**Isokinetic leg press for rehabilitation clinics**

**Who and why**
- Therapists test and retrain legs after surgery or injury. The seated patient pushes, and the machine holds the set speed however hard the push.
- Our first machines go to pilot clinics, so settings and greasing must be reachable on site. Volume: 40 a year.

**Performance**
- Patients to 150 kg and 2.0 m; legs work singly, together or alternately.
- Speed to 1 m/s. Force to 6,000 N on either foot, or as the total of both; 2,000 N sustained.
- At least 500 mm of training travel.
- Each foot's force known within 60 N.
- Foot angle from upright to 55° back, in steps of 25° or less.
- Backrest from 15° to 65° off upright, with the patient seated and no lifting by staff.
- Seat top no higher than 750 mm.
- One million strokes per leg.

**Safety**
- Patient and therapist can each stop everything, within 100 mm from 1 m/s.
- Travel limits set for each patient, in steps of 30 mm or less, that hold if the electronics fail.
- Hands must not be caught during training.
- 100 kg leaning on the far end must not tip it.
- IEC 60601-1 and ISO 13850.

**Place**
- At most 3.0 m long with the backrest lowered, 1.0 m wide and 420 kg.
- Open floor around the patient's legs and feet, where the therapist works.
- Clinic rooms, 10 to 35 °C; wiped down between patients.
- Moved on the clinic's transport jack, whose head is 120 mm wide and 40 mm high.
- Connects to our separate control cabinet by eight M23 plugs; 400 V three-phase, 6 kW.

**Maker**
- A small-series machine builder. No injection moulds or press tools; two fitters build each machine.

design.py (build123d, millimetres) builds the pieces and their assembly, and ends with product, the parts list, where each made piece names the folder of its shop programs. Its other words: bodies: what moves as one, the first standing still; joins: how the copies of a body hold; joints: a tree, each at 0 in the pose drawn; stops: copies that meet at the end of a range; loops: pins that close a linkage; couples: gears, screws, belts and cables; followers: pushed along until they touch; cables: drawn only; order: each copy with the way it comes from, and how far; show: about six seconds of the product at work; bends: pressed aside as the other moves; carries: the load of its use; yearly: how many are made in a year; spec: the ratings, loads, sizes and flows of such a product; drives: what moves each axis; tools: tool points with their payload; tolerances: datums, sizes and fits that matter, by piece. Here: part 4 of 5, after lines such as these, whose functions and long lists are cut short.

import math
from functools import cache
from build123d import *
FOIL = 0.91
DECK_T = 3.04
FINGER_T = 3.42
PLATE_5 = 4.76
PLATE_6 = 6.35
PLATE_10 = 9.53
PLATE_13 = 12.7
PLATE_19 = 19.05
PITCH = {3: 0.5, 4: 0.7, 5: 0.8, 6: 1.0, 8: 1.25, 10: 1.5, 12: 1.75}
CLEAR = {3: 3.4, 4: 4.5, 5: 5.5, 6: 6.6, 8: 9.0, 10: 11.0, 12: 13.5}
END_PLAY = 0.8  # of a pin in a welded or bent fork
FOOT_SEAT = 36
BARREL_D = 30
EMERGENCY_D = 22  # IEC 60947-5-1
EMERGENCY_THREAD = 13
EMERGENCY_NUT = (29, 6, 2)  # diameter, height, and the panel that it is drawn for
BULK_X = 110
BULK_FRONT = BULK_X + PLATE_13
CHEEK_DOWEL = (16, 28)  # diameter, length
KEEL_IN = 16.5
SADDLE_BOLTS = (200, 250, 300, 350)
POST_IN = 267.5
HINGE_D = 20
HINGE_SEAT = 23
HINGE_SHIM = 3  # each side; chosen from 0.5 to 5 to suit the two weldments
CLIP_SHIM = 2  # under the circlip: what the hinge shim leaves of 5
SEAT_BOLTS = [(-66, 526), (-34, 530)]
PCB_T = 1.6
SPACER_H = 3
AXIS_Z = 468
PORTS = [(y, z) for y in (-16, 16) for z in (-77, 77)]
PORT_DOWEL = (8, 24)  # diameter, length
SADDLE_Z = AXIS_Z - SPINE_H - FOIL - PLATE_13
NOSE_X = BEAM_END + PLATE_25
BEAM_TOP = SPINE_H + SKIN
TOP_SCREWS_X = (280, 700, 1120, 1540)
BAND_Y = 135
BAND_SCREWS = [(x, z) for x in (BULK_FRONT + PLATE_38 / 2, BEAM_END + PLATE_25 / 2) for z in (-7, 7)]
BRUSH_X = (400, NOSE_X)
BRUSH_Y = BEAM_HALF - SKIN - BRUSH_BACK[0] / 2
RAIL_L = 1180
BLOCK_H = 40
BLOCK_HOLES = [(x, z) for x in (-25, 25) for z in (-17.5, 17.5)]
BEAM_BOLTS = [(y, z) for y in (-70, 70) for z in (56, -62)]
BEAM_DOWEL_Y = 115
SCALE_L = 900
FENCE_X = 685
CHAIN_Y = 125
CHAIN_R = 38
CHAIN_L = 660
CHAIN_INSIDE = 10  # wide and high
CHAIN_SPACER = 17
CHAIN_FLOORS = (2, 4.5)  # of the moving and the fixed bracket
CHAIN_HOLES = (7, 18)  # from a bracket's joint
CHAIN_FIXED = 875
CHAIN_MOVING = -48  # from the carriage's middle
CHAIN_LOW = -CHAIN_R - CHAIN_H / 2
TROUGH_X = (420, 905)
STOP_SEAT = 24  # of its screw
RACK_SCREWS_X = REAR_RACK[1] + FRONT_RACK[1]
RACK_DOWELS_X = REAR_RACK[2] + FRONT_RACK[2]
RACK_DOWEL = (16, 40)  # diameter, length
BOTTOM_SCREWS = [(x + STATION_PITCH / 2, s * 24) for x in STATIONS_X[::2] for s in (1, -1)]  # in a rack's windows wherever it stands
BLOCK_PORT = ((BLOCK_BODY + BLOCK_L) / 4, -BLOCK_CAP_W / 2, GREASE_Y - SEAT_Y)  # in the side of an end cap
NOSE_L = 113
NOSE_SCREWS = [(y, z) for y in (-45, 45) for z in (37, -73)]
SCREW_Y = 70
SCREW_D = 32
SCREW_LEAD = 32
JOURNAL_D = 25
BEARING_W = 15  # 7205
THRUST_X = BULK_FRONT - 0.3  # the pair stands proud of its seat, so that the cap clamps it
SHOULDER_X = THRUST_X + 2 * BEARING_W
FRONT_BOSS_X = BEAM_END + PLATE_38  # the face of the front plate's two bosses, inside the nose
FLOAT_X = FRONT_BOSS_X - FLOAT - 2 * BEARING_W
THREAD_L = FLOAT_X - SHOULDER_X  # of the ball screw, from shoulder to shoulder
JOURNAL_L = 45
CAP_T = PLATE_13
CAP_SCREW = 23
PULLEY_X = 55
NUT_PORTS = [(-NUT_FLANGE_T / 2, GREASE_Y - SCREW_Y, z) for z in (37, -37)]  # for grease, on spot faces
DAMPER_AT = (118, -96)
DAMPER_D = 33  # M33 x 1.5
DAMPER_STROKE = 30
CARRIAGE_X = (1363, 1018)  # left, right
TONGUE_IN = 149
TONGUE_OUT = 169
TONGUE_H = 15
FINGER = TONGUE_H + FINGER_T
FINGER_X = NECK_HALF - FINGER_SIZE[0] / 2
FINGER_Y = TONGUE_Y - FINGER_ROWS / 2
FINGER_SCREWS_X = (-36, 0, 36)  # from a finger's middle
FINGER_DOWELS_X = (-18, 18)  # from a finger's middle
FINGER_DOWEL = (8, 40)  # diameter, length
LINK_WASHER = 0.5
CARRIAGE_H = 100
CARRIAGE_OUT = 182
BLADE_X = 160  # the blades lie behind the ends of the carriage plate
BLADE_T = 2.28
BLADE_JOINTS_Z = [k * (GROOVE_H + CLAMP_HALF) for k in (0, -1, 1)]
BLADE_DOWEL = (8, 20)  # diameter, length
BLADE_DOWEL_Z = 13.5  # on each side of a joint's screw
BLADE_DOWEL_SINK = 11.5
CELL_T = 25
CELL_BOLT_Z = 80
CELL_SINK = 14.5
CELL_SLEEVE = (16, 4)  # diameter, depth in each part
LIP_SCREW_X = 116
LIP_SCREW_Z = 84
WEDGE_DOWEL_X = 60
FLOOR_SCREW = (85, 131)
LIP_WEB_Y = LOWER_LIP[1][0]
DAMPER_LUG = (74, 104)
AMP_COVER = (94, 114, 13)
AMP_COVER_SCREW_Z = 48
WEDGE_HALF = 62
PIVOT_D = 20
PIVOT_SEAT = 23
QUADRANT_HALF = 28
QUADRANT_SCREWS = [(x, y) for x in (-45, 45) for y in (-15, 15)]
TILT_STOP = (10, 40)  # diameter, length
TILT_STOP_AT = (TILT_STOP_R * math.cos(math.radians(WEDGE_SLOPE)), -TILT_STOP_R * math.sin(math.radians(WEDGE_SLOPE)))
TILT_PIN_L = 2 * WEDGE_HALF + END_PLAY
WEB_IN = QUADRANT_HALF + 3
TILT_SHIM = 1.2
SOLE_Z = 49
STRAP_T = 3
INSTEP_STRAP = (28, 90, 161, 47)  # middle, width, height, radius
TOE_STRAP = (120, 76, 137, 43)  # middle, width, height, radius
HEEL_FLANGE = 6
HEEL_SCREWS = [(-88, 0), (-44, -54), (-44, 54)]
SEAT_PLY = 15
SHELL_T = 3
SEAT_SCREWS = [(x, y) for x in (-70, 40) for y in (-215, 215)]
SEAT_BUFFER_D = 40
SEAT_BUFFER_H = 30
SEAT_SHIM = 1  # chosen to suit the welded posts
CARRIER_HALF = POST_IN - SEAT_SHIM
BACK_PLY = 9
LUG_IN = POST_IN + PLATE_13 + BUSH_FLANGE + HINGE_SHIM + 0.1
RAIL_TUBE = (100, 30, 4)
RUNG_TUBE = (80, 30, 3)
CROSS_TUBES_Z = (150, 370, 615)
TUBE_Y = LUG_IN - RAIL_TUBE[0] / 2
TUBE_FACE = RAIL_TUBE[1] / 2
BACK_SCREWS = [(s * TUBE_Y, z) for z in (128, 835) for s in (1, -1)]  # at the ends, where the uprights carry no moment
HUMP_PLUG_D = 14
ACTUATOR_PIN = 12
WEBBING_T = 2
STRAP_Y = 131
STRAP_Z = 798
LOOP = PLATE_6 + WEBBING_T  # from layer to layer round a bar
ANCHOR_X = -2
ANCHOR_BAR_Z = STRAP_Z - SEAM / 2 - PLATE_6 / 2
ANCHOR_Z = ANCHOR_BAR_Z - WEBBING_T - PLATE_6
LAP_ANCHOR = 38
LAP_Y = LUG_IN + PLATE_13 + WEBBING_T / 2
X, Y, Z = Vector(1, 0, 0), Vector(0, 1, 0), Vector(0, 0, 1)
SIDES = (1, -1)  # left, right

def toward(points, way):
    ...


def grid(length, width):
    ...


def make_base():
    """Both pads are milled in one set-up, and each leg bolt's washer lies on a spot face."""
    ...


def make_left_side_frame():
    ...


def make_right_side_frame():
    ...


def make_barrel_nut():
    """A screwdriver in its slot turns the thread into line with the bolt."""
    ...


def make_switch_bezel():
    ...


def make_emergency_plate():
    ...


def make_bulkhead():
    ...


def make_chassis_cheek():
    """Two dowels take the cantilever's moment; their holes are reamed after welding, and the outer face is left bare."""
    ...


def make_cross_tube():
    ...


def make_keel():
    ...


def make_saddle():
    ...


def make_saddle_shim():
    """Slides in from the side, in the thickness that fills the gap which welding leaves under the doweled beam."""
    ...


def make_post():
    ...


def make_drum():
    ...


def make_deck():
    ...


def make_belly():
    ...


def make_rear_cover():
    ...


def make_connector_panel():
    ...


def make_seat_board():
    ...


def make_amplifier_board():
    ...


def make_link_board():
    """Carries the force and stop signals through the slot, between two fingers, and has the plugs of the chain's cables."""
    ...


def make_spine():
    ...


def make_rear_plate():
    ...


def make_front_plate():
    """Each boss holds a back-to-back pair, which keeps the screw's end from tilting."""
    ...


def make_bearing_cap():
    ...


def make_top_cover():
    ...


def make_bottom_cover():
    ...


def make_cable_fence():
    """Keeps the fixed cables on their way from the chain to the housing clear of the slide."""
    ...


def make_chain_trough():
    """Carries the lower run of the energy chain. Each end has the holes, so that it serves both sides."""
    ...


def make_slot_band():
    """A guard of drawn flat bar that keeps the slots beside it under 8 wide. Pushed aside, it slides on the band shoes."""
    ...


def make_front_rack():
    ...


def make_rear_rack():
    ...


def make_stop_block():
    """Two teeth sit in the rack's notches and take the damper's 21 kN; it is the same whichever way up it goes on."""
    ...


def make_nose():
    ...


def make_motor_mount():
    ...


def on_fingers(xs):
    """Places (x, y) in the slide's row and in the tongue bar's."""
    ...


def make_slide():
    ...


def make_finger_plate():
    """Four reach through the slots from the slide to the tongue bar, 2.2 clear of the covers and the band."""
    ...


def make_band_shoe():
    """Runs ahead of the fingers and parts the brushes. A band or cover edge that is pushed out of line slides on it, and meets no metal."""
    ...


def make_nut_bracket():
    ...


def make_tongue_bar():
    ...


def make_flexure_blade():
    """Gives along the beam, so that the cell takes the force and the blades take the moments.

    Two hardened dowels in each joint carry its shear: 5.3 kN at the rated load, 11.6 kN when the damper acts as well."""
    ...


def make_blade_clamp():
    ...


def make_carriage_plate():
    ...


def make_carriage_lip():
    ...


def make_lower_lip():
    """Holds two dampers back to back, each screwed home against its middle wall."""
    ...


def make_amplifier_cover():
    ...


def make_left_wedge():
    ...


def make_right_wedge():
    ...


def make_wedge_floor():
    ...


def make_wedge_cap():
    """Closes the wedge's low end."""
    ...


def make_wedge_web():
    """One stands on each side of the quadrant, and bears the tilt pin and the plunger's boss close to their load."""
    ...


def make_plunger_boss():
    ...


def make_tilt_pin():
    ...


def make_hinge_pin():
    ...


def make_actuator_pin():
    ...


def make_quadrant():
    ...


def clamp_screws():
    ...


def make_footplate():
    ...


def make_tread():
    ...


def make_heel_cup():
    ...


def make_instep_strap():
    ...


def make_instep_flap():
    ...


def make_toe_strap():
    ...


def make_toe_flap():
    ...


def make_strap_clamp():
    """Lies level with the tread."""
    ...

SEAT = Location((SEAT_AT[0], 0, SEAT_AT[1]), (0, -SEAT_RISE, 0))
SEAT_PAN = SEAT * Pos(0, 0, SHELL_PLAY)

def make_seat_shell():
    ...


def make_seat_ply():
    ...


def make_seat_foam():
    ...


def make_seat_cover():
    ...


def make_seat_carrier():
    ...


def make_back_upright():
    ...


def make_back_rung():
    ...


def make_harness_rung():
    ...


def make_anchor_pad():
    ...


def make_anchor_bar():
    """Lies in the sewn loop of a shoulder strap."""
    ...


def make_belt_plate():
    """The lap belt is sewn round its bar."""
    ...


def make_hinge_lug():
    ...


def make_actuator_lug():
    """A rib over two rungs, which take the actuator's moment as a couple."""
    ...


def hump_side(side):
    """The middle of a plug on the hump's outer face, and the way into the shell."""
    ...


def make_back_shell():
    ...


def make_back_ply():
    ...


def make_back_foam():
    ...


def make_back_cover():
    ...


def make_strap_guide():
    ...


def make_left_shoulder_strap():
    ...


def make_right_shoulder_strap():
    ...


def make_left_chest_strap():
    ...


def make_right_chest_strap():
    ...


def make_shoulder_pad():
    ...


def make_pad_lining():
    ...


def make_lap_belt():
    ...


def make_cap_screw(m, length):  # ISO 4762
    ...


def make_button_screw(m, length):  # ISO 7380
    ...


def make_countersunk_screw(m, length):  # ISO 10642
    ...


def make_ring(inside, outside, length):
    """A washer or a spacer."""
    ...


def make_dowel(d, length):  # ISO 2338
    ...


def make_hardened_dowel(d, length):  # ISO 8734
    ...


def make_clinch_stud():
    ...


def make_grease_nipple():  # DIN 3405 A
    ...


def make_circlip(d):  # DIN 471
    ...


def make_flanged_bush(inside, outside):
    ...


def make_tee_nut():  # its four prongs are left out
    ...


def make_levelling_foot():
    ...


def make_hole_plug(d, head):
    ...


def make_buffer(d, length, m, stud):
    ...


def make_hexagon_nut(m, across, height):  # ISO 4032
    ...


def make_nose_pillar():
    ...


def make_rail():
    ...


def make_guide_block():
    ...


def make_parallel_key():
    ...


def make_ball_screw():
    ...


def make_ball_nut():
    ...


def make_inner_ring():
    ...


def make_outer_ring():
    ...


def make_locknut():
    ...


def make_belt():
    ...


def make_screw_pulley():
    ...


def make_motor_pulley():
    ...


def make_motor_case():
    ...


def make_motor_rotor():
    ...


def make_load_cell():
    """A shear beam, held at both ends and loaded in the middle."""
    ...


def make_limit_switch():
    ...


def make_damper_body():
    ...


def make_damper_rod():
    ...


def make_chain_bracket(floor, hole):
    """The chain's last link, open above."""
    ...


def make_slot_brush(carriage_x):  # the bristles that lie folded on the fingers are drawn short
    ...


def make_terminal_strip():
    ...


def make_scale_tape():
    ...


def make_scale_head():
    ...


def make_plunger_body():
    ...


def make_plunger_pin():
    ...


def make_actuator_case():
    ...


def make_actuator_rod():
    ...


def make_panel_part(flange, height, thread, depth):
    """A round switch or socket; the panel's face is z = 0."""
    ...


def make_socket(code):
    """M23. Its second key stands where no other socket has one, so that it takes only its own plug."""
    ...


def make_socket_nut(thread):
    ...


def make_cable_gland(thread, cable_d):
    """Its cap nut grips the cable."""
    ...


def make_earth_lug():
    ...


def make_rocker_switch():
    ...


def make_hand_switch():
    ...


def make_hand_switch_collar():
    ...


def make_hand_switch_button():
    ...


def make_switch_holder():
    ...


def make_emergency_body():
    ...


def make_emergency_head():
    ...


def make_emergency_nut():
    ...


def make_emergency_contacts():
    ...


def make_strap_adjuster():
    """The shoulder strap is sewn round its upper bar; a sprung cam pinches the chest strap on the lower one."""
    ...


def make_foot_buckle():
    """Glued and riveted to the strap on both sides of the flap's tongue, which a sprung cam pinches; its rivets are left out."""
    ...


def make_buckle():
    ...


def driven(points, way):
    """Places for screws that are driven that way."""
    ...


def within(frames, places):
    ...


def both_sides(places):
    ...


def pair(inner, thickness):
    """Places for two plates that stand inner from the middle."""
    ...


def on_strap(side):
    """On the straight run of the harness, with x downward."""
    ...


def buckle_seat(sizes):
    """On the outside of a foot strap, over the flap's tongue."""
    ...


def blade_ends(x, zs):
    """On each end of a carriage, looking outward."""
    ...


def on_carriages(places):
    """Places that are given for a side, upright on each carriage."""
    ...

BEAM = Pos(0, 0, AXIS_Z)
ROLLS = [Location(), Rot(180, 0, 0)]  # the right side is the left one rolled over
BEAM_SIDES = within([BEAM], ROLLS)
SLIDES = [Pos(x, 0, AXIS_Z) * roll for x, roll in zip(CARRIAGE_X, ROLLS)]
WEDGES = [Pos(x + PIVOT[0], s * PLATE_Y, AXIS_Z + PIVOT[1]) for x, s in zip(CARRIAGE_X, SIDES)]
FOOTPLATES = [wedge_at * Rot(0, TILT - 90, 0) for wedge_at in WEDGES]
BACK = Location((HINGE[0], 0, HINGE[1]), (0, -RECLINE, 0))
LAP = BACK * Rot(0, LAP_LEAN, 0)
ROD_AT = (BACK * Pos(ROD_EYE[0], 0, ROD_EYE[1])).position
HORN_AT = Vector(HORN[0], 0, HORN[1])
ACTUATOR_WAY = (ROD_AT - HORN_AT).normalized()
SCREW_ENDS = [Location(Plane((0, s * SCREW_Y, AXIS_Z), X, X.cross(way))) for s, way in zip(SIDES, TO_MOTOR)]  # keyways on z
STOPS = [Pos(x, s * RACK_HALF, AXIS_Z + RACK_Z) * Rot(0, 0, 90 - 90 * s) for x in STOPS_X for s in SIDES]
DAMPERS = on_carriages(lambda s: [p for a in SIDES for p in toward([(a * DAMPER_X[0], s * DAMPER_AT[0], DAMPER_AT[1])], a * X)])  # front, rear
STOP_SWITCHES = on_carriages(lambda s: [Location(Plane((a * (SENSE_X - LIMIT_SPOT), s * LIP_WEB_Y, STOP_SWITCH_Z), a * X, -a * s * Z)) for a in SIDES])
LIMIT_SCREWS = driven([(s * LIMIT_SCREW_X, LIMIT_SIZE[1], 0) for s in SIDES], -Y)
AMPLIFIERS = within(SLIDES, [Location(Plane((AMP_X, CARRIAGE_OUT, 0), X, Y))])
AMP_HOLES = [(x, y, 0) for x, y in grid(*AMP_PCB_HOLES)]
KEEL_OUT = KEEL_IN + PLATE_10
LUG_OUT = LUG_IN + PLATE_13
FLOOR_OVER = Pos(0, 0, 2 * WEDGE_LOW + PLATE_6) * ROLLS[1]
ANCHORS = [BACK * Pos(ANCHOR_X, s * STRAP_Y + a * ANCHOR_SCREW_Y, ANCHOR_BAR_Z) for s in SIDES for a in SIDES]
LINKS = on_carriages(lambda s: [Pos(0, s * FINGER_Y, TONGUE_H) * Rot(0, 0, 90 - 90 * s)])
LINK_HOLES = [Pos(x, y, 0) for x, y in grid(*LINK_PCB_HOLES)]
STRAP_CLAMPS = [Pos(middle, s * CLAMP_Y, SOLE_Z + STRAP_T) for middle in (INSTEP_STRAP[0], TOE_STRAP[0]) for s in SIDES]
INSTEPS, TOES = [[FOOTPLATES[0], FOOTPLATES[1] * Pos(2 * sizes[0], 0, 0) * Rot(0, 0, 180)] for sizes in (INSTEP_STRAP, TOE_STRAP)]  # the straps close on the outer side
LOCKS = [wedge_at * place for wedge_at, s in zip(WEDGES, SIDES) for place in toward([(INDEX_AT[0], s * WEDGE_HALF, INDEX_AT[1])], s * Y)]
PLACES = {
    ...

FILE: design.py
    "Front plate screw": within([BEAM], driven([(NOSE_X - 11, y, z) for y, z in PORTS], -X)),
    "Thrust inner ring": within(SCREW_ENDS, toward([(THRUST_X + k * BEARING_W, 0, 0) for k in (1, 0)], X)),
    "Thrust outer ring": within(SCREW_ENDS, toward([(THRUST_X + k * BEARING_W, 0, 0) for k in (1, 0)], X)),
    "Locknut": within(SCREW_ENDS, toward([(THRUST_X, 0, 0)], -X) + toward([(FLOAT_X + 2 * BEARING_W, 0, 0)], X)),
    "Bearing cap": within(BEAM_SIDES, [Location(Plane((x, SCREW_Y, 0), Y, way)) for x, way in ((THRUST_X, -X), (FRONT_BOSS_X, X))]),
    "Cap screw": within(BEAM_SIDES, [p for x, way in ((THRUST_X - CAP_T, X), (FRONT_BOSS_X + CAP_T, -X)) for p in driven([(x, SCREW_Y + y, z) for y, z in grid(2 * CAP_SCREW, 2 * CAP_SCREW)], way)]),
    "Floating inner ring": within(SCREW_ENDS, toward([(FLOAT_X + k * BEARING_W, 0, 0) for k in (0, 1)], X)),
    "Floating outer ring": within(SCREW_ENDS, toward([(FLOAT_X + k * BEARING_W, 0, 0) for k in (0, 1)], X)),
    "Slot band": BEAM_SIDES,
    "Band screw": within(BEAM_SIDES, driven([(x, BAND_Y + PLATE_10, z) for x, z in BAND_SCREWS], -Y)),
    "Left slot brush": [BEAM * Pos(0, BRUSH_Y, 0) * roll for roll in ROLLS],
    "Right slot brush": [BEAM * Pos(0, -BRUSH_Y, 0) * roll for roll in ROLLS],
    "Top cover": [BEAM],
    "Bottom cover": [BEAM_SIDES[1]],
    "Cable fence": [BEAM * Pos(FENCE_X, 0, 0) * Rot(0, 0, 90 - 90 * s) for s in SIDES],
    "Chain trough": [BEAM * Pos(sum(TROUGH_X) / 2, 0, 0) * Rot(0, 0, 90 - 90 * s) for s in SIDES],
    "Fixed chain bracket": [BEAM * Pos(CHAIN_FIXED, s * CHAIN_Y, CHAIN_LOW) for s in SIDES],
    "Moving chain bracket": on_carriages(lambda s: [Pos(CHAIN_MOVING, s * CHAIN_Y, TONGUE_H + CHAIN_SPACER)]),
    "Chain spacer": on_carriages(lambda s: [Pos(CHAIN_MOVING + x, s * CHAIN_Y, TONGUE_H) for x in CHAIN_HOLES]),
    "Chain screw": on_carriages(lambda s: [Pos(CHAIN_MOVING + x, s * CHAIN_Y, TONGUE_H + CHAIN_SPACER + CHAIN_FLOORS[0]) for x in CHAIN_HOLES]),
    "Trough screw": within([BEAM], driven([(CHAIN_FIXED + x, s * CHAIN_Y, CHAIN_LOW - FOIL) for s in SIDES for x in CHAIN_HOLES], Z)),
    "Top cover screw": within([BEAM], driven([(x, 0, BEAM_TOP) for x in TOP_SCREWS_X], -Z)),
    "Bottom cover screw": within([BEAM], driven([(x, y, -BEAM_TOP) for x, y in BOTTOM_SCREWS], Z)),
    "Rear rack": [BEAM],
    "Front rack": [BEAM],
    "Rack dowel": [BEAM * Pos(x, 0, -BEAM_TOP - PLATE_19) for x in RACK_DOWELS_X],
    "Rack screw": within([BEAM], driven([(x, 0, -BEAM_TOP - PLATE_19) for x in RACK_SCREWS_X], Z)),
    "Stop block": STOPS,
    "Stop screw": within(STOPS, driven([(0, STOP_SEAT, 0)], -Y)),
    "Beam dowel": within([BEAM], toward([(BULK_FRONT - 12, s * BEAM_DOWEL_Y, 0) for s in SIDES], X)),
    "Beam bolt": within([BEAM], driven([(BULK_X, y, z) for y, z in BEAM_BOLTS], X)),
    "Saddle bolt": within([BEAM], driven([(x, 0, SADDLE_Z - AXIS_Z) for x in SADDLE_BOLTS], Z)),
    "Nose pillar": within([BEAM], driven([(NOSE_X, y, z) for y, z in NOSE_SCREWS], -X)),
    "Nose": [BEAM * Pos(NOSE_X, 0, 0)],
    "Nose screw": within([BEAM], driven([(NOSE_X + NOSE_L, y, z) for y, z in NOSE_SCREWS], -X)),
    "Tongue bar": SLIDES,
    "Finger plate": within(SLIDES, [Pos(a * FINGER_X, FINGER_Y, s * (TONGUE_H + FINGER_T / 2)) for s in SIDES for a in SIDES]),
    "Finger dowel": on_carriages(lambda s: [Pos(x, s * y, -FINGER_DOWEL[1] / 2) for row in on_fingers(FINGER_DOWELS_X) for x, y in row]),
    "Finger screw": within(SLIDES, both_sides(lambda s: driven([(x, y, s * FINGER) for row in on_fingers(FINGER_SCREWS_X) for x, y in row], -s * Z))),
    "Link washer": within(LINKS, LINK_HOLES),
    "Link board": within(LINKS, [Pos(0, 0, LINK_WASHER)]),
    "Link screw": within(LINKS, within(LINK_HOLES, [Pos(0, 0, LINK_WASHER + PCB_T)])),
    "Carriage plate": SLIDES,
    "Flexure blade": within(SLIDES, [Pos(s * (BLADE_X + BLADE_T / 2), 0, 0) for s in SIDES]),
    "Blade dowel": blade_ends(BLADE_X - BLADE_DOWEL_SINK, [z + s * BLADE_DOWEL_Z for z in BLADE_JOINTS_Z for s in SIDES]),
    "Blade clamp": blade_ends(BLADE_X + BLADE_T + PLATE_5, BLADE_JOINTS_Z),
    "Blade screw": blade_ends(BLADE_X + BLADE_T + PLATE_5, BLADE_JOINTS_Z),
    "Load cell": SLIDES,
    "Cell sleeve": within(SLIDES, toward([(0, TONGUE_OUT - CELL_SLEEVE[1], k * CELL_BOLT_Z) for k in (0, -1, 1)], Y)),
    "Cell bolt": within(SLIDES, driven([(0, TONGUE_OUT + CELL_T, s * CELL_BOLT_Z) for s in SIDES], -Y)),
    "Cell centre bolt": within(SLIDES, driven([(0, TONGUE_OUT + CELL_T - CELL_SINK, 0)], -Y)),
    "Upper lip": [Pos(x, 0, AXIS_Z) * Rot(0, 0, 90 - 90 * s) for x, s in zip(CARRIAGE_X, SIDES)],
    "Lower lip": on_carriages(lambda s: [Rot(0, 0, 90 - 90 * s)]),
    "Lip dowel": on_carriages(lambda s: toward([(a * WEDGE_DOWEL_X, s * (LIP_WEB_Y + 1), -LIP_SCREW_Z) for a in SIDES], s * Y)),
    "Lip screw": [p for x, s in zip(CARRIAGE_X, SIDES) for p in driven([(x + a * LIP_SCREW_X, s * (CARRIAGE_OUT - PLATE_5), AXIS_Z - LIP_SCREW_Z) for a in SIDES], -s * Y)],
    "Wedge screw": [p for x, s in zip(CARRIAGE_X, SIDES) for p in driven([(x + a * LIP_SCREW_X, s * CARRIAGE_OUT, AXIS_Z + LIP_SCREW_Z) for a in SIDES], -s * Y)],
    "Wedge dowel": [p for x, s in zip(CARRIAGE_X, SIDES) for p in toward([(x + a * WEDGE_DOWEL_X, s * (CARRIAGE_OUT + 0.5), AXIS_Z + LIP_SCREW_Z) for a in SIDES], -s * Y)],
    "Damper body": DAMPERS,
    "Damper rod": DAMPERS,
    "Stop switch": STOP_SWITCHES,
    "Stop switch screw": within(STOP_SWITCHES, LIMIT_SCREWS),
    "Amplifier spacer": within(AMPLIFIERS, [Pos(*p) for p in AMP_HOLES]),
    "Amplifier board": within(AMPLIFIERS, [Pos(0, 0, SPACER_H)]),
    "Amplifier screw": within(AMPLIFIERS, [Pos(*p) * Pos(0, 0, SPACER_H + PCB_T) for p in AMP_HOLES]),
    "Amplifier cover": AMPLIFIERS,
    "Amplifier cover screw": within(AMPLIFIERS, [Pos(0, s * AMP_COVER_SCREW_Z, AMP_COVER[2] - 5) for s in SIDES]),
    "Left wedge": WEDGES[:1],
    "Right wedge": WEDGES[1:],
    "Wedge floor": [WEDGES[0], WEDGES[1] * FLOOR_OVER],
    "Wedge cap": WEDGES,
    "Wedge web": within(WEDGES, pair(WEB_IN, PLATE_5)),
    "Floor screw": driven([(x - FLOOR_SCREW[0], s * FLOOR_SCREW[1], AXIS_Z + CARRIAGE_H + PLATE_6) for x, s in zip(CARRIAGE_X, SIDES)], -Z),
    "Plunger boss": LOCKS,
    "Plunger body": LOCKS,
    "Plunger pin": LOCKS,
    "Tilt pin": within(WEDGES, toward([(0, WEDGE_HALF, 0)], Y)),
    "Tilt washer": within(WEDGES, toward([(0, WEDGE_HALF - TILT_PIN_L, 0)], -Y)),
    "Tilt screw": within(WEDGES, toward([(0, WEDGE_HALF - TILT_PIN_L - 2, 0)], -Y)),
    "Tilt shim": within(WEDGES, both_sides(lambda s: toward([(0, s * (WEB_IN - 0.1), 0)], -s * Y))),
    "Tilt stop": within(WEDGES, toward([(TILT_STOP_AT[0], WEDGE_HALF, TILT_STOP_AT[1])], -Y)),
    "Quadrant": FOOTPLATES,
    "Tilt bush": within(FOOTPLATES, both_sides(lambda s: toward([(0, s * QUADRANT_HALF, 0)], s * Y))),
    "Footplate": FOOTPLATES,
    "Quadrant screw": within(FOOTPLATES, driven([(x, y, SOLE_Z) for x, y in QUADRANT_SCREWS], -Z)),
    "Tread": FOOTPLATES,
    "Heel cup": FOOTPLATES,
    "Heel screw": within(FOOTPLATES, driven([(x, y, SOLE_Z + HEEL_FLANGE) for x, y in HEEL_SCREWS], -Z)),
    "Instep strap": INSTEPS,
    "Instep flap": INSTEPS,
    "Toe strap": TOES,
    "Toe flap": TOES,
    "Foot buckle": [places[k] * buckle_seat(sizes) for k in (0, 1) for places, sizes in ((INSTEPS, INSTEP_STRAP), (TOES, TOE_STRAP))],
    "Strap clamp": within(FOOTPLATES, STRAP_CLAMPS),
    "Strap screw": within(FOOTPLATES, driven([(x, y, SOLE_Z + STRAP_T + DECK_T) for x, y in clamp_screws()], -Z)),
    "Seat carrier": [SEAT],
    "Seat shell": [SEAT_PAN],
    "Seat ply": [SEAT_PAN],
    "Seat tee nut": [SEAT_PAN * Pos(x, y, SHELL_T + SEAT_PLY) for x, y in SEAT_SCREWS],
    "Seat foam": [SEAT_PAN],
    "Seat cover": [SEAT_PAN],
    "Seat screw": within([SEAT], driven([(x, y, -PLATE_5) for x, y in SEAT_SCREWS], Z)),
    "Seat shim": both_sides(lambda s: toward([(x, s * CARRIER_HALF, z) for x, z in SEAT_BOLTS], s * Y)),
    "Seat bolt": both_sides(lambda s: driven([(x, s * (CARRIER_HALF - PLATE_5), z) for x, z in SEAT_BOLTS], s * Y)),
    "Back upright": [BACK * Pos(0, s * TUBE_Y, 0) for s in SIDES],
    "Back rung": [BACK * Pos(0, 0, z) for z in CROSS_TUBES_Z],
    "Harness rung": [BACK * Pos(0, 0, ANCHOR_Z - RUNG_TUBE[0] / 2)],
    "Anchor pad": [BACK * Pos(0, s * STRAP_Y, ANCHOR_Z) for s in SIDES],
    "Back sleeve": within([BACK], toward([(-TUBE_FACE, y, z) for y, z in BACK_SCREWS], X)),
    "Hinge lug": within([BACK], pair(LUG_IN, PLATE_13)),
    "Actuator lug": within([BACK], pair(KEEL_IN, PLATE_10)),
    "Back ply": [BACK],
    "Back tee nut": within([BACK], toward([(TUBE_FACE + BACK_PLY, y, z) for y, z in BACK_SCREWS], X)),
    "Back foam": [BACK],
    "Back cover": [BACK],
    "Strap guide": [BACK * Pos(0, s * STRAP_Y, STRAP_Z) for s in SIDES],
    "Back shell": [BACK],
    "Shell plug": within([BACK], [place for spot, way in map(hump_side, SIDES) for place in driven([spot], way)]),
    "Shell washer": within([BACK], toward([(-TUBE_FACE - SHELL_T, y, z) for y, z in BACK_SCREWS], -X)),
    "Back screw": within([BACK], driven([(-TUBE_FACE - SHELL_T - 1.6, y, z) for y, z in BACK_SCREWS], X)),
    "Left shoulder strap": [BACK],
    "Right shoulder strap": [BACK],
    "Left chest strap": [BACK],
    "Right chest strap": [BACK],
    "Anchor washer": within(ANCHORS, [Pos(0, 0, -WEBBING_T)]),
    "Anchor bar": [BACK * Pos(ANCHOR_X, s * STRAP_Y, ANCHOR_BAR_Z) for s in SIDES],
    "Anchor screw": within(ANCHORS, [Pos(0, 0, PLATE_6)]),
    "Strap adjuster": [on_strap(s) for s in SIDES],
    "Shoulder pad": [BACK * Pos(0, s * STRAP_Y, 0) for s in SIDES],
    "Pad lining": [BACK * Pos(0, s * STRAP_Y, 0) for s in SIDES],
    "Lap belt": [LAP, LAP * Rot(0, 0, 180)],
    "Buckle": [LAP],
    "Belt plate": [LAP * Pos(0, s * (LAP_Y + LOOP / 2), 0) for s in SIDES],
    "Belt washer": within([LAP], both_sides(lambda s: toward([(0, s * LUG_OUT, LAP_ANCHOR)], s * Y))),
    "Belt screw": within([LAP], both_sides(lambda s: toward([(0, s * (LUG_OUT + LOOP), LAP_ANCHOR)], s * Y))),
    "Hinge pin": within([BACK], both_sides(lambda s: toward([(0, s * LUG_OUT, 0)], s * Y))),
    "Hinge shim": within([BACK], both_sides(lambda s: toward([(0, s * LUG_IN, 0)], -s * Y))),
    "Clip shim": within([BACK], both_sides(lambda s: toward([(0, s * (POST_IN - 0.4), 0)], -s * Y))),
    "Hinge circlip": within([BACK], both_sides(lambda s: toward([(0, s * (POST_IN - CLIP_SHIM - END_PLAY - 0.05), 0)], -s * Y))),
    "Actuator case": [Location(Plane(HORN_AT, Y.cross(ACTUATOR_WAY), ACTUATOR_WAY))],
    "Actuator rod": [Location(Plane(ROD_AT, Y.cross(ACTUATOR_WAY), ACTUATOR_WAY))],
    "Actuator pin": toward([p + Y * KEEL_OUT for p in (HORN_AT, ROD_AT)], Y),
    "Actuator circlip": toward([p - Y * (KEEL_OUT + END_PLAY + 0.05) for p in (HORN_AT, ROD_AT)], -Y),
}


def placed(name, piece):
    return [place * piece for place in PLACES[name]]


if __name__ == "__main__":
    assembly = Compound(children=[
        *placed("Base", make_base()),  # Base
        *placed("Levelling foot", make_levelling_foot()),  # Levelling foot
        *placed("Left side frame", make_left_side_frame()),  # Left side frame
        *placed("Right side frame", make_right_side_frame()),  # Right side frame
        *placed("Barrel nut", make_barrel_nut()),  # Barrel nut
        *placed("Leg washer", make_ring(13, 24, 2.5)),  # Leg washer
        *placed("Leg bolt", make_cap_screw(12, 65)),  # Leg bolt
        *placed("Toe screw", make_countersunk_screw(6, 20)),  # Toe screw
        *placed("Hole plug", make_hole_plug(BARREL_D, 40)),  # Hole plug
        *placed("Switch bezel", make_switch_bezel()),  # Switch bezel
        *placed("Bezel screw", make_countersunk_screw(4, 10)),  # Bezel screw
        *placed("Rocker switch", make_rocker_switch()),  # Rocker switch
        *placed("Rocker nut", make_socket_nut(20)),  # Rocker nut
        *placed("Cross tube", make_cross_tube()),  # Cross tube
        *placed("Keel", make_keel()),  # Keel
        *placed("Post", make_post()),  # Post
        *placed("Bulkhead", make_bulkhead()),  # Bulkhead
        *placed("Saddle", make_saddle()),  # Saddle
        *placed("Saddle shim", make_saddle_shim()),  # Saddle shim
        *placed("Chassis cheek", make_chassis_cheek()),  # Chassis cheek
        *placed("Cheek dowel", make_dowel(*CHEEK_DOWEL)),  # Cheek dowel
        *placed("Cheek washer", make_ring(10.5, 20, 2)),  # Cheek washer
        *placed("Cheek screw", make_cap_screw(10, 30)),  # Cheek screw
        *placed("Hinge bush", make_flanged_bush(HINGE_D, HINGE_SEAT)),  # Hinge bush
        *placed("Motor mount", make_motor_mount()),  # Motor mount
        *placed("Mount washer", make_ring(8.4, 16, 1.6)),  # Mount washer
        *placed("Mount screw", make_cap_screw(8, 25)),  # Mount screw
        *placed("Jack screw", make_cap_screw(6, 30)),  # Jack screw
        *placed("Motor case", make_motor_case()),  # Motor case
        *placed("Motor rotor", make_motor_rotor()),  # Motor rotor
        *placed("Motor screw", make_cap_screw(8, 25)),  # Motor screw
        *placed("Motor key", make_parallel_key()),  # Motor key
        *placed("Motor pulley", make_motor_pulley()),  # Motor pulley
        *placed("Screw key", make_parallel_key()),  # Screw key
        *placed("Screw pulley", make_screw_pulley()),  # Screw pulley
        *placed("Pulley washer", make_ring(8.4, 32, 3)),  # Pulley washer
        *placed("Pulley screw", make_cap_screw(8, 20)),  # Pulley screw
        *placed("Belt", make_belt()),  # Belt
        *placed("Drum", make_drum()),  # Drum
        *placed("Drum screw", make_button_screw(5, 10)),  # Drum screw
        *placed("Deck", make_deck()),  # Deck
        *placed("Belly", make_belly()),  # Belly
        *placed("Belly screw", make_button_screw(5, 10)),  # Belly screw
        *placed("Rear cover", make_rear_cover()),  # Rear cover
        *placed("Rear gland", make_cable_gland(12, 6)),  # Rear gland
        *placed("Gland nut", make_socket_nut(12)),  # Gland nut
        *placed("Lap screw", make_button_screw(5, 12)),  # Lap screw
        *placed("Release button", make_panel_part(32, 17, 22, 36)),  # Release button
        *placed("Release nut", make_socket_nut(22)),  # Release nut
        *placed("Seat buffer", make_buffer(SEAT_BUFFER_D, SEAT_BUFFER_H, 8, 14)),  # Seat buffer
        *placed("Buffer nut", make_hexagon_nut(8, 13, 6.8)),  # Buffer nut
        *placed("Connector panel", make_connector_panel()),  # Connector panel
        *placed("Panel screw", make_button_screw(5, 8)),  # Panel screw
        *placed("Earth washer", make_ring(5.3, 10, 0.6)),  # Earth washer
        *placed("Earth screw", make_cap_screw(5, 10)),  # Earth screw
        *placed("Earth lug", make_earth_lug()),  # Earth lug
        *placed("Bond stud", make_clinch_stud()),  # Bond stud
        *placed("Bond washer", make_ring(5.3, 10, 0.6)),  # Bond washer
        *placed("Bond lug", make_earth_lug()),  # Bond lug
        *placed("Bond nut", make_hexagon_nut(5, 8, 4.7)),  # Bond nut
        *placed("Bond screw", make_cap_screw(5, 10)),  # Bond screw
        *placed("Left power socket", make_socket(1)),  # Left power socket
        *placed("Right power socket", make_socket(2)),  # Right power socket
        *placed("Left auxiliary socket", make_socket(3)),  # Left auxiliary socket
        *placed("Right auxiliary socket", make_socket(4)),  # Right auxiliary socket
        *placed("Left encoder socket", make_socket(5)),  # Left encoder socket
        *placed("Right encoder socket", make_socket(6)),  # Right encoder socket
        *placed("Left signal socket", make_socket(7)),  # Left signal socket
        *placed("Right signal socket", make_socket(8)),  # Right signal socket
        *placed("Large socket nut", make_socket_nut(20)),  # Large socket nut
        *placed("Terminal strip", make_terminal_strip()),  # Terminal strip
        *placed("Strip screw", make_cap_screw(3, 10)),  # Strip screw
        *placed("Seat board", make_seat_board()),  # Seat board
        *placed("Seat board spacer", make_ring(3.2, 6, SPACER_H)),  # Seat board spacer
        *placed("Seat board screw", make_cap_screw(3, 12)),  # Seat board screw
        *placed("Switch holder", make_switch_holder()),  # Switch holder
        *placed("Hand switch", make_hand_switch()),  # Hand switch
        *placed("Hand switch collar", make_hand_switch_collar()),  # Hand switch collar
        *placed("Hand switch button", make_hand_switch_button()),  # Hand switch button
        *placed("Side gland", make_cable_gland(10, 3.5)),  # Side gland
        *placed("Holder screw", make_button_screw(5, 12)),  # Holder screw
        *placed("Emergency plate", make_emergency_plate()),  # Emergency plate

        *placed("Emergency stop body", make_emergency_body()),  # Emergency stop body
        *placed("Emergency stop head", make_emergency_head()),  # Emergency stop head
        *placed("Emergency stop nut", make_emergency_nut()),  # Emergency stop nut
        *placed("Emergency stop contacts", make_emergency_contacts()),  # Emergency stop contacts
        *placed("Emergency plate screw", make_countersunk_screw(4, 10)),  # Emergency plate screw
        *placed("Spine", make_spine()),  # Spine
        *placed("Port dowel", make_dowel(*PORT_DOWEL)),  # Port dowel
        *placed("Rail", make_rail()),  # Rail
        *placed("Rail screw", make_cap_screw(6, 25)),  # Rail screw
        *placed("Guide block", make_guide_block()),  # Guide block
        *placed("Block nipple", make_grease_nipple()),  # Block nipple
        *placed("Scale tape", make_scale_tape()),  # Scale tape
        *placed("Limit switch", make_limit_switch()),  # Limit switch
        *placed("Limit screw", make_countersunk_screw(3, 12)),  # Limit screw
        *placed("Ball screw", make_ball_screw()),  # Ball screw
        *placed("Ball nut", make_ball_nut()),  # Ball nut
        *placed("Nut nipple", make_grease_nipple()),  # Nut nipple
        *placed("Nut bracket", make_nut_bracket()),  # Nut bracket
        *placed("Nut screw", make_cap_screw(8, 25)),  # Nut screw
        *placed("Scale head", make_scale_head()),  # Scale head
        *placed("Head screw", make_cap_screw(3, 20)),  # Head screw
        *placed("Slide", make_slide()),  # Slide
        *placed("Bracket dowel", make_dowel(8, 20)),  # Bracket dowel
        *placed("Bracket screw", make_countersunk_screw(8, 20)),  # Bracket screw
        *placed("Block screw", make_cap_screw(6, 20)),  # Block screw
        *placed("Band shoe", make_band_shoe()),  # Band shoe
        *placed("Shoe screw", make_cap_screw(4, 16)),  # Shoe screw
        *placed("Rear plate", make_rear_plate()),  # Rear plate
        *placed("Front plate", make_front_plate()),  # Front plate
        *placed("Rear plate screw", make_cap_screw(10, 50)),  # Rear plate screw
        *placed("Front plate screw", make_cap_screw(10, 35)),  # Front plate screw
        *placed("Thrust inner ring", make_inner_ring()),  # Thrust inner ring
        *placed("Thrust outer ring", make_outer_ring()),  # Thrust outer ring
        *placed("Locknut", make_locknut()),  # Locknut
        *placed("Bearing cap", make_bearing_cap()),  # Bearing cap
        *placed("Cap screw", make_cap_screw(5, 25)),  # Cap screw
        *placed("Floating inner ring", make_inner_ring()),  # Floating inner ring
        *placed("Floating outer ring", make_outer_ring()),  # Floating outer ring
        *placed("Slot band", make_slot_band()),  # Slot band
        *placed("Band screw", make_button_screw(5, 20)),  # Band screw
        *placed("Left slot brush", make_slot_brush(CARRIAGE_X[0])),  # Left slot brush
        *placed("Right slot brush", make_slot_brush(CARRIAGE_X[1])),  # Right slot brush
        *placed("Top cover", make_top_cover()),  # Top cover
        *placed("Bottom cover", make_bottom_cover()),  # Bottom cover
        *placed("Cable fence", make_cable_fence()),  # Cable fence
        *placed("Chain trough", make_chain_trough()),  # Chain trough
        *placed("Fixed chain bracket", make_chain_bracket(CHAIN_FLOORS[1], 3)),  # Fixed chain bracket
        *placed("Moving chain bracket", make_chain_bracket(CHAIN_FLOORS[0], CLEAR[3])),  # Moving chain bracket
        *placed("Chain spacer", make_ring(3.2, 6, CHAIN_SPACER)),  # Chain spacer
        *placed("Chain screw", make_cap_screw(3, 25)),  # Chain screw
        *placed("Trough screw", make_cap_screw(3, 6)),  # Trough screw
        *placed("Top cover screw", make_button_screw(5, 10)),  # Top cover screw
        *placed("Bottom cover screw", make_button_screw(5, 10)),  # Bottom cover screw
        *placed("Rear rack", make_rear_rack()),  # Rear rack
        *placed("Front rack", make_front_rack()),  # Front rack
        *placed("Rack dowel", make_dowel(*RACK_DOWEL)),  # Rack dowel
        *placed("Rack screw", make_button_screw(10, 40)),  # Rack screw
        *placed("Stop block", make_stop_block()),  # Stop block
        *placed("Stop screw", make_cap_screw(10, 45)),  # Stop screw
        *placed("Beam dowel", make_dowel(10, 30)),  # Beam dowel
        *placed("Beam bolt", make_cap_screw(12, 35)),  # Beam bolt
        *placed("Saddle bolt", make_cap_screw(12, 35)),  # Saddle bolt
        *placed("Nose pillar", make_nose_pillar()),  # Nose pillar
        *placed("Nose", make_nose()),  # Nose
        *placed("Nose screw", make_button_screw(5, 12)),  # Nose screw
        *placed("Tongue bar", make_tongue_bar()),  # Tongue bar
        *placed("Finger plate", make_finger_plate()),  # Finger plate
        *placed("Finger dowel", make_hardened_dowel(*FINGER_DOWEL)),  # Finger dowel
        *placed("Finger screw", make_cap_screw(6, 16)),  # Finger screw
        *placed("Link washer", make_ring(3.2, 7, LINK_WASHER)),  # Link washer
        *placed("Link board", make_link_board()),  # Link board
        *placed("Link screw", make_cap_screw(3, 8)),  # Link screw
        *placed("Carriage plate", make_carriage_plate()),  # Carriage plate
        *placed("Flexure blade", make_flexure_blade()),  # Flexure blade
        *placed("Blade dowel", make_hardened_dowel(*BLADE_DOWEL)),  # Blade dowel
        *placed("Blade clamp", make_blade_clamp()),  # Blade clamp
        *placed("Blade screw", make_countersunk_screw(6, 20)),  # Blade screw
        *placed("Load cell", make_load_cell()),  # Load cell
        *placed("Cell sleeve", make_ring(12.4, CELL_SLEEVE[0], 2 * CELL_SLEEVE[1])),  # Cell sleeve
        *placed("Cell bolt", make_cap_screw(12, 45)),  # Cell bolt
        *placed("Cell centre bolt", make_cap_screw(12, 30)),  # Cell centre bolt
        *placed("Upper lip", make_carriage_lip()),  # Upper lip
        *placed("Lower lip", make_lower_lip()),  # Lower lip
        *placed("Lip dowel", make_dowel(10, 24)),  # Lip dowel
        *placed("Lip screw", make_button_screw(10, 40)),  # Lip screw
        *placed("Wedge screw", make_button_screw(10, 55)),  # Wedge screw
        *placed("Wedge dowel", make_dowel(10, 24)),  # Wedge dowel
        *placed("Damper body", make_damper_body()),  # Damper body
        *placed("Damper rod", make_damper_rod()),  # Damper rod
        *placed("Stop switch", make_limit_switch()),  # Stop switch
        *placed("Stop switch screw", make_countersunk_screw(3, 12)),  # Stop switch screw
        *placed("Amplifier spacer", make_ring(3.2, 6, SPACER_H)),  # Amplifier spacer
        *placed("Amplifier board", make_amplifier_board()),  # Amplifier board
        *placed("Amplifier screw", make_cap_screw(3, 12)),  # Amplifier screw
        *placed("Amplifier cover", make_amplifier_cover()),  # Amplifier cover
        *placed("Amplifier cover screw", make_cap_screw(4, 16)),  # Amplifier cover screw
        *placed("Left wedge", make_left_wedge()),  # Left wedge
        *placed("Right wedge", make_right_wedge()),  # Right wedge
        *placed("Wedge floor", make_wedge_floor()),  # Wedge floor
        *placed("Wedge cap", make_wedge_cap()),  # Wedge cap
        *placed("Wedge web", make_wedge_web()),  # Wedge web
        *placed("Floor screw", make_cap_screw(10, 25)),  # Floor screw
        *placed("Plunger boss", make_plunger_boss()),  # Plunger boss
        *placed("Plunger body", make_plunger_body()),  # Plunger body
        *placed("Plunger pin", make_plunger_pin()),  # Plunger pin
        *placed("Tilt pin", make_tilt_pin()),  # Tilt pin
        *placed("Tilt washer", make_ring(8.4, 24, 2)),  # Tilt washer
        *placed("Tilt screw", make_button_screw(8, 16)),  # Tilt screw
        *placed("Tilt shim", make_ring(PIVOT_D + 0.1, 28, TILT_SHIM)),  # Tilt shim
        *placed("Tilt stop", make_dowel(*TILT_STOP)),  # Tilt stop
        *placed("Quadrant", make_quadrant()),  # Quadrant
        *placed("Tilt bush", make_flanged_bush(PIVOT_D, PIVOT_SEAT)),  # Tilt bush
        *placed("Footplate", make_footplate()),  # Footplate
        *placed("Quadrant screw", make_countersunk_screw(8, 25)),  # Quadrant screw
        *placed("Tread", make_tread()),  # Tread
        *placed("Heel cup", make_heel_cup()),  # Heel cup
        *placed("Heel screw", make_button_screw(5, 16)),  # Heel screw
        *placed("Instep strap", make_instep_strap()),  # Instep strap
        *placed("Instep flap", make_instep_flap()),  # Instep flap
        *placed("Toe strap", make_toe_strap()),  # Toe strap
        *placed("Toe flap", make_toe_flap()),  # Toe flap
        *placed("Foot buckle", make_foot_buckle()),  # Foot buckle
        *placed("Strap clamp", make_strap_clamp()),  # Strap clamp
        *placed("Strap screw", make_countersunk_screw(4, 16)),  # Strap screw
        *placed("Seat carrier", make_seat_carrier()),  # Seat carrier
        *placed("Seat shell", make_seat_shell()),  # Seat shell
        *placed("Seat ply", make_seat_ply()),  # Seat ply
        *placed("Seat tee nut", make_tee_nut()),  # Seat tee nut
        *placed("Seat foam", make_seat_foam()),  # Seat foam
        *placed("Seat cover", make_seat_cover()),  # Seat cover
        *placed("Seat screw", make_button_screw(6, 25)),  # Seat screw
        *placed("Seat shim", make_ring(10.2, 16, SEAT_SHIM)),  # Seat shim
        *placed("Seat bolt", make_button_screw(10, 16)),  # Seat bolt
        *placed("Back upright", make_back_upright()),  # Back upright
        *placed("Back rung", make_back_rung()),  # Back rung
        *placed("Harness rung", make_harness_rung()),  # Harness rung
        *placed("Anchor pad", make_anchor_pad()),  # Anchor pad
        *placed("Back sleeve", make_ring(6.6, 10, RAIL_TUBE[1])),  # Back sleeve
        *placed("Hinge lug", make_hinge_lug()),  # Hinge lug
        *placed("Actuator lug", make_actuator_lug()),  # Actuator lug
        *placed("Back ply", make_back_ply()),  # Back ply
        *placed("Back tee nut", make_tee_nut()),  # Back tee nut
        *placed("Back foam", make_back_foam()),  # Back foam
        *placed("Back cover", make_back_cover()),  # Back cover
        *placed("Strap guide", make_strap_guide()),  # Strap guide
        *placed("Back shell", make_back_shell()),  # Back shell
        *placed("Shell plug", make_hole_plug(HUMP_PLUG_D, 20)),  # Shell plug
        *placed("Shell washer", make_ring(6.4, 18, 1.6)),  # Shell washer
        *placed("Back screw", make_button_screw(6, 45)),  # Back screw
        *placed("Left shoulder strap", make_left_shoulder_strap()),  # Left shoulder strap
        *placed("Right shoulder strap", make_right_shoulder_strap()),  # Right shoulder strap
        *placed("Left chest strap", make_left_chest_strap()),  # Left chest strap
        *placed("Right chest strap", make_right_chest_strap()),  # Right chest strap
        *placed("Anchor washer", make_ring(6.4, 12, WEBBING_T)),  # Anchor washer
        *placed("Anchor bar", make_anchor_bar()),  # Anchor bar
        *placed("Anchor screw", make_button_screw(6, 16)),  # Anchor screw
        *placed("Strap adjuster", make_strap_adjuster()),  # Strap adjuster
        *placed("Shoulder pad", make_shoulder_pad()),  # Shoulder pad
        *placed("Pad lining", make_pad_lining()),  # Pad lining
        *placed("Lap belt", make_lap_belt()),  # Lap belt
        *placed("Buckle", make_buckle()),  # Buckle
        *placed("Belt plate", make_belt_plate()),  # Belt plate
        *placed("Belt washer", make_ring(10.5, 20, 2)),  # Belt washer
        *placed("Belt screw", make_button_screw(10, 20)),  # Belt screw
        *placed("Hinge pin", make_hinge_pin()),  # Hinge pin
        *placed("Hinge shim", make_ring(HINGE_D + 0.1, 28, HINGE_SHIM)),  # Hinge shim
        *placed("Clip shim", make_ring(HINGE_D + 0.1, 28, CLIP_SHIM)),  # Clip shim
        *placed("Hinge circlip", make_circlip(HINGE_D)),  # Hinge circlip
        *placed("Actuator case", make_actuator_case()),  # Actuator case
        *placed("Actuator rod", make_actuator_rod()),  # Actuator rod
        *placed("Actuator pin", make_actuator_pin()),  # Actuator pin
        *placed("Actuator circlip", make_circlip(ACTUATOR_PIN)),  # Actuator circlip
    ])


# ---------------------------------------------------------------- product

IRON = "cast iron"
STEEL = "mild steel S235"
SHEET = "steel DC01"
STEEL_C45 = "steel C45"
TURNING = "free-cutting steel 11SMnPb30"
STAINLESS = "stainless steel 304"
STEEL_STRONG = "structural steel S355"
STEEL_TOUGH = "alloy steel 42CrMo4"
SPRING_STRIP = "stainless spring steel 301"
ALU = "aluminium 6061-T6"
ALU_STRONG = "aluminium 7075-T6"
ALU_SHEET = "aluminium 5052-H32"
PROFILE = "aluminium 6063-T6"
NYLON = "PA12"
WHITE = "#e6e8eb paint"
GREY = "#55585c paint"
BLACK = "black paint"
ZINC = "zinc steel"
BLACKENED = "blackened steel"
ANODISED = "aluminium"
BRUSHED = "stainless steel"
UPHOLSTERY = "#4a4d50 leather"
MOTOR = "brushless servo motor, 130 flange, 400 V 3 kW, 10 N m, 25 N m peak, 3000 rpm, with PTC thermal protector, 24 V 25 N m spring brake and multi-turn absolute encoder"
BALL_SCREW = f"ball screw and nut {SCREW_D} x {SCREW_LEAD}, thread {THREAD_L:.0f} long, 23.7 kN"
GUIDE = f"profile rail and carriage 25, long, {RAIL_L} long, 32.7 kN"
THRUST = "angular contact ball bearing 7205, 25 x 52 x 15, sealed"  # in matched pairs, back to back; the locknut closes their preload
ACTUATOR = "electric linear actuator 24 V, 10 A, 10000 N, 11 mm/s, stroke 300, self-locking to 18000 N, with end switches, position output 4 to 20 mA and overload cut-off"
PLUNGER = "spring index plunger M20 x 1.5, hardened taper-nosed pin 12, travel 12"
DAMPER = f"hydraulic safety shock absorber M33 x 1.5, stroke {DAMPER_STROKE}, 600 J, with return spring"
PROXIMITY = "inductive proximity sensor, flat, range 3, NC, 10 to 30 V 100 mA"
CHAIN = f"energy chain {CHAIN_INSIDE} x {CHAIN_INSIDE} inside, bend radius {CHAIN_R}, {CHAIN_L} long"
BRUSH = f"self-adhesive strip brush, bristles 12, {BRUSH_X[1] - BRUSH_X[0]:.0f} long"
HAND_STOP = "hand-held latching stop switch, 2 NC, 24 V 2 A, with coiled lead 2 m and open wall holder"
EMERGENCY_STOP = "emergency stop button 22 mm, 40 mm head, twist release, 2 NC"
NIPPLE = "funnel grease nipple DIN 3405 A M6"
SERRATED = "serrated lock washer DIN 6798 A 5.3"
LUG = "ring terminal M5, 2.5 mm2"
KEY_6 = "parallel key DIN 6885 A 6 x 6 x 32"
SPACER = "spacer sleeve 3.2 x 6 x 3"
TEE_NUT = "tee nut M6 x 9"


def made(folder, material, finish, **more):
    return {"folder": folder, "material": material, "finish": finish, **more}


def bought(name, material, finish, grams, **more):
    return {"bought": name, "material": material, "finish": finish, "grams": grams, **more}


def thread(male, d, start, end, pitch=None):
    return {"male": male, "d": d, "pitch": pitch or PITCH[d], "from": start, "to": end}


def coded_socket(poles, code, grams):
    return bought(f"panel socket M23, {poles}, key code {code}", "brass", "nickel", grams, threads=[thread(True, 20, (0, 0, 0), (0, 0, -10), 1.5)])


def hardened_dowel(d, length, grams):
    return bought(f"hardened dowel pin {d} m6 x {length}, steel, ISO 8734", "hardened steel, 60 HRC", "ground steel", grams)


def every(*names):
    return [f"{name}-{k + 1}" for name in names for k in range(len(PLACES[name]))]


def half(k, *names):
    """The first or the second half of the copies: those of the left (0) or the right (1) side."""
    return [copy for name in names for size in [len(PLACES[name]) // 2] for copy in every(name)[k * size:(k + 1) * size]]


def put(copies, way=None, travel=60, **more):
    return {"put": [copies] if isinstance(copies, str) else copies, **({"from": tuple(way), "travel": travel} if way else {}), **more}


def group(name, steps, way, travel):
    return [{"group": name, "steps": steps}, put("@" + name, way, travel)]


def point(frame, *spot):
    return tuple((frame * Pos(*spot)).position)


def heading(frame, way):
    return (frame * Pos(way)).position - frame.position


LOWER_LIP_THREADS = [thread(False, DAMPER_D, (s * DAMPER_LUG[1], *DAMPER_AT), (s * DAMPER_LUG[0], *DAMPER_AT), 1.5) for s in SIDES]
LOWER_LIP_THREADS += [thread(False, 10, (s * LIP_SCREW_X, TONGUE_IN, -LIP_SCREW_Z), (s * LIP_SCREW_X, LIP_WEB_Y, -LIP_SCREW_Z)) for s in SIDES]
PIECES = {
    "Base": made("base", IRON, "#8a8d92 paint"),
    "Levelling foot": bought("levelling foot M10 x 32, pad 36, with hexagon socket and locking patch", "steel", "black plastic", 45, threads=[thread(True, 10, (0, 0, 17), (0, 0, FOOT_SEAT + 13))]),
    "Left side frame": made("left_side_frame", ALU, WHITE),
    "Right side frame": made("right_side_frame", ALU, WHITE),
    "Barrel nut": made("barrel_nut", TURNING, ZINC, threads=[thread(False, 12, (-BARREL_D / 2, 0, 0), (BARREL_D / 2, 0, 0))]),
    "Leg washer": {"bought": "ISO7089 M12"},
    "Leg bolt": {"bought": "ISO4762 M12x65"},
    "Toe screw": {"bought": "ISO10642 M6x20"},
    "Hole plug": bought("ribbed rubber hole plug 30, head 40", "rubber", "black rubber", 4),
    "Switch bezel": made("switch_bezel", ALU_SHEET, "grey paint"),
    "Bezel screw": {"bought": "ISO10642 M4x10", "finish": ZINC},
    "Rocker switch": bought("round rocker switch 20 mm, (on)-off-(on), 24 V 6 A", "PA6", "black plastic", 8, threads=[thread(True, 20, (0, 0, 0), (0, 0, -12), 1.5)]),
    "Rocker nut": bought("panel nut M20 x 1.5", "brass", "nickel", 5, threads=[thread(False, 20, (0, 0, 0), (0, 0, 3), 1.5)]),
    "Cross tube": made("cross_tube", STEEL, GREY),
    "Keel": made("keel", STEEL, GREY),
    "Post": made("post", STEEL, GREY),
    "Bulkhead": made("bulkhead", STEEL, GREY),
    "Saddle": made("saddle", STEEL, GREY),
    "Saddle shim": made("saddle_shim", STAINLESS, BRUSHED),
    "Chassis cheek": made("chassis_cheek", STEEL, GREY),
    "Cheek dowel": {"bought": "ISO2338 16x28"},
    "Cheek washer": bought("washer ISO 7089 M10, 300 HV", "steel", ZINC, 4),
    "Cheek screw": {"bought": "ISO4762 M10x30"},
    "Hinge bush": bought("flanged composite bush 20 x 23 x 11.5", "steel and PTFE", "bronze", 11),
    "Motor mount": made("motor_mount", ALU, ANODISED),
    "Mount washer": bought("washer ISO 7089 M8, 300 HV", "steel", ZINC, 2),
    "Mount screw": {"bought": "ISO4762 M8x25"},
    "Jack screw": {"bought": "ISO4762 M6x30"},
    "Motor case": bought(MOTOR, "aluminium and steel", "black paint", 7400),
    "Motor rotor": bought(MOTOR, "steel", "steel", 2600, threads=[thread(False, 8, (PULLEY_X + 0.5 - BULK_X, 0, 0), (PULLEY_X + 19.5 - BULK_X, 0, 0))]),
    "Motor screw": {"bought": "ISO4762 M8x25"},
    "Motor key": bought(KEY_6, "steel", "steel", 9),
    "Motor pulley": bought("timing pulley HTD 8M, 32 teeth, 30 mm belt, bore 22, keyway", "steel", "blackened steel", 1250),
    "Screw key": bought(KEY_6, "steel", "steel", 9),
    "Screw pulley": bought("timing pulley HTD 8M, 48 teeth, 30 mm belt, no flanges, bore 20, keyway", "aluminium", "aluminium", 1150),
    "Pulley washer": bought("shaft end washer 8.4 x 32 x 3", "steel", ZINC, 18),
    "Pulley screw": {"bought": "ISO4762 M8x20"},
    "Belt": bought("timing belt round-tooth 8 mm, 30 wide, endless, 640 long, 80 teeth", "rubber", "black rubber", 92, flexible=True),
    "Drum": made("drum", ALU_SHEET, WHITE),
    "Drum screw": {"bought": "ISO7380 M5x10"},
    "Deck": made("deck", ALU, WHITE),
    "Belly": made("belly", ALU_SHEET, WHITE),
    "Belly screw": {"bought": "ISO7380 M5x10"},
    "Rear cover": made("rear_cover", ALU_SHEET, WHITE),
    "Rear gland": bought("cable gland M12 x 1.5, for 3.5 to 7", "PA6", "black plastic", 4, threads=[thread(True, 12, (0, 0, 0), (0, 0, -8), 1.5)]),
    "Gland nut": bought("panel nut M12 x 1.5", "PA6", "black plastic", 1, threads=[thread(False, 12, (0, 0, 0), (0, 0, 3), 1.5)]),
    "Lap screw": {"bought": "ISO7380 M5x12"},
    "Release button": bought("panel push button 22 mm, blue, 24 V 3 A", "PA6", "#2f62a8 plastic", 25, threads=[thread(True, 22, (0, 0, 0), (0, 0, -14), 1)]),
    "Release nut": bought("panel nut M22 x 1", "PA6", "black plastic", 2, threads=[thread(False, 22, (0, 0, 0), (0, 0, 3), 1)]),
    "Seat buffer": bought(f"rubber buffer {SEAT_BUFFER_D} x {SEAT_BUFFER_H}, 70 Shore A, stud M8", "rubber", "black rubber", 65, threads=[thread(True, 8, (0, 0, 0), (0, 0, -14))]),
    "Buffer nut": {"bought": "ISO4032 M8"},
    "Connector panel": made("connector_panel", SHEET, ZINC),
    "Panel screw": {"bought": "ISO7380 M5x8"},
    "Earth washer": bought(SERRATED, "spring steel", ZINC, 0.3),
    "Earth screw": {"bought": "ISO4762 M5x10"},
    "Earth lug": bought(LUG, "copper", "tin", 1.5),
    "Bond stud": {"bought": "STUD M5x12"},
    "Bond washer": bought(SERRATED, "spring steel", ZINC, 0.3),
    "Bond lug": bought(LUG, "copper", "tin", 1.5),
    "Bond nut": {"bought": "ISO4032 M5"},
    "Bond screw": {"bought": "ISO4762 M5x10"},
    "Left power socket": coded_socket("8 poles, 630 V 28 A", 1, 70),
    "Right power socket": coded_socket("8 poles, 630 V 28 A", 2, 70),
    "Left auxiliary socket": coded_socket("6 poles, 630 V 28 A", 3, 70),
    "Right auxiliary socket": coded_socket("9 poles, 60 V 7 A", 4, 65),
    "Left encoder socket": coded_socket("17 poles, 60 V 7 A", 5, 65),
    "Right encoder socket": coded_socket("17 poles, 60 V 7 A", 6, 65),
    "Left signal socket": coded_socket("19 poles, 60 V 7 A", 7, 65),
    "Right signal socket": coded_socket("19 poles, 60 V 7 A", 8, 65),
    "Large socket nut": bought("panel nut M20 x 1.5", "brass", "nickel", 5, threads=[thread(False, 20, (0, 0, 0), (0, 0, 3), 1.5)]),
    "Terminal strip": bought("push-in terminal strip, 24 poles, 160 V 8 A", "PA6", "grey plastic", 22),
    "Strip screw": {"bought": "ISO4762 M3x10"},
    "Seat board": made("seat_board", "FR4", "green"),
    "Seat board spacer": bought(SPACER, "PA6", "white plastic", 0.1),
    "Seat board screw": {"bought": "ISO4762 M3x12"},
    "Switch holder": bought(HAND_STOP, "PA6", "black plastic", 45),
    "Hand switch": bought(HAND_STOP, "PA6", "black plastic", 110),
    "Hand switch collar": bought(HAND_STOP, "PA6", "white plastic", 6),
    "Hand switch button": bought(HAND_STOP, "PA6", "#b8322a plastic", 10),
    "Side gland": bought("cable gland M10 x 1.5, for 3 to 5", "PA6", "black plastic", 3, threads=[thread(True, 10, (0, 0, 0), (0, 0, -8))]),
    "Holder screw": {"bought": "ISO7380 M5x12"},
    "Emergency plate": made("emergency_plate", ALU_SHEET, "#f2c200 paint"),
    "Emergency stop body": bought(EMERGENCY_STOP, "PA6", "black plastic", 14, threads=[thread(True, EMERGENCY_D, (0, 0, -0.5), (0, 0, -EMERGENCY_THREAD), 1.5)]),
    "Emergency stop head": bought(EMERGENCY_STOP, "PA6", "red plastic", 14),
    "Emergency stop nut": bought(EMERGENCY_STOP, "PA6", "grey plastic", 4, threads=[thread(False, EMERGENCY_D, (0, 0, -EMERGENCY_NUT[2]), (0, 0, -sum(EMERGENCY_NUT[1:])), 1.5)]),
    "Emergency stop contacts": bought(EMERGENCY_STOP, "PA6", "grey plastic", 28),
    "Emergency plate screw": {"bought": "ISO10642 M4x10", "finish": ZINC},
    "Spine": made("spine", PROFILE, ANODISED),
    "Port dowel": {"bought": "ISO2338 8x24"},
    "Rail": bought(GUIDE, "bearing steel", "ground steel", 3790),
    "Rail screw": {"bought": "ISO4762 M6x25"},
    "Guide block": bought(GUIDE, "bearing steel", "ground steel", 690, threads=[thread(False, 6, (x, y, BLOCK_H), (x, y, BLOCK_H - 8)) for x, y in BLOCK_HOLES] + [thread(False, 6, BLOCK_PORT, tuple(Vector(BLOCK_PORT) + 6 * Y))]),
    "Block nipple": bought(NIPPLE, "steel", ZINC, 2, threads=[thread(True, 6, (0, 0, 0), (0, 0, -5))]),
    "Scale tape": bought(f"magnetic scale tape 10 x 1.5, 2 mm poles, {SCALE_L} long", "stainless steel", "dark grey plastic", 50),
    "Limit switch": bought(PROXIMITY, "PBT", "#d8a020 plastic", 8),
    "Limit screw": {"bought": "ISO10642 M3x12"},
    "Ball screw": bought(BALL_SCREW, "bearing steel", "bright steel", 8980, threads=[
        thread(True, JOURNAL_D, (-JOURNAL_L, 0, 0), (-2 * BEARING_W + 1, 0, 0), 1.5), thread(True, JOURNAL_D, (THREAD_L + JOURNAL_L, 0, 0), (THREAD_L + 2 * BEARING_W - 1, 0, 0), 1.5),
        thread(False, 8, (PULLEY_X + 0.5 - SHOULDER_X, 0, 0), (PULLEY_X + 19.5 - SHOULDER_X, 0, 0))]),
    "Ball nut": bought(BALL_SCREW, "bearing steel", "grey steel", 950, threads=[thread(False, 6, port, tuple(Vector(port) - 6 * s * Z)) for port, s in zip(NUT_PORTS, SIDES)]),
    "Nut nipple": bought(NIPPLE, "steel", ZINC, 2, threads=[thread(True, 6, (0, 0, 0), (0, 0, -5))]),
    "Nut bracket": made("nut_bracket", STEEL_C45, BLACKENED),
    "Nut screw": {"bought": "ISO4762 M8x25"},
    "Scale head": bought("magnetic scale read head, 5 V 50 mA", "zinc", "black paint", 20),
    "Head screw": {"bought": "ISO4762 M3x20"},
    "Slide": made("slide", ALU_STRONG, ANODISED),
    "Bracket dowel": {"bought": "ISO2338 8x20"},
    "Bracket screw": {"bought": "ISO10642 M8x20"},
    "Block screw": {"bought": "ISO4762 M6x20"},
    "Band shoe": made("band_shoe", NYLON, "black plastic"),
    "Shoe screw": {"bought": "ISO4762 M4x16"},
    "Rear plate": made("rear_plate", ALU, ANODISED),
    "Front plate": made("front_plate", ALU, ANODISED),
    "Rear plate screw": {"bought": "ISO4762 M10x50"},
    "Front plate screw": {"bought": "ISO4762 M10x35"},
    "Thrust inner ring": bought(THRUST, "bearing steel", "steel", 45),
    "Thrust outer ring": bought(THRUST, "bearing steel", "steel", 85),
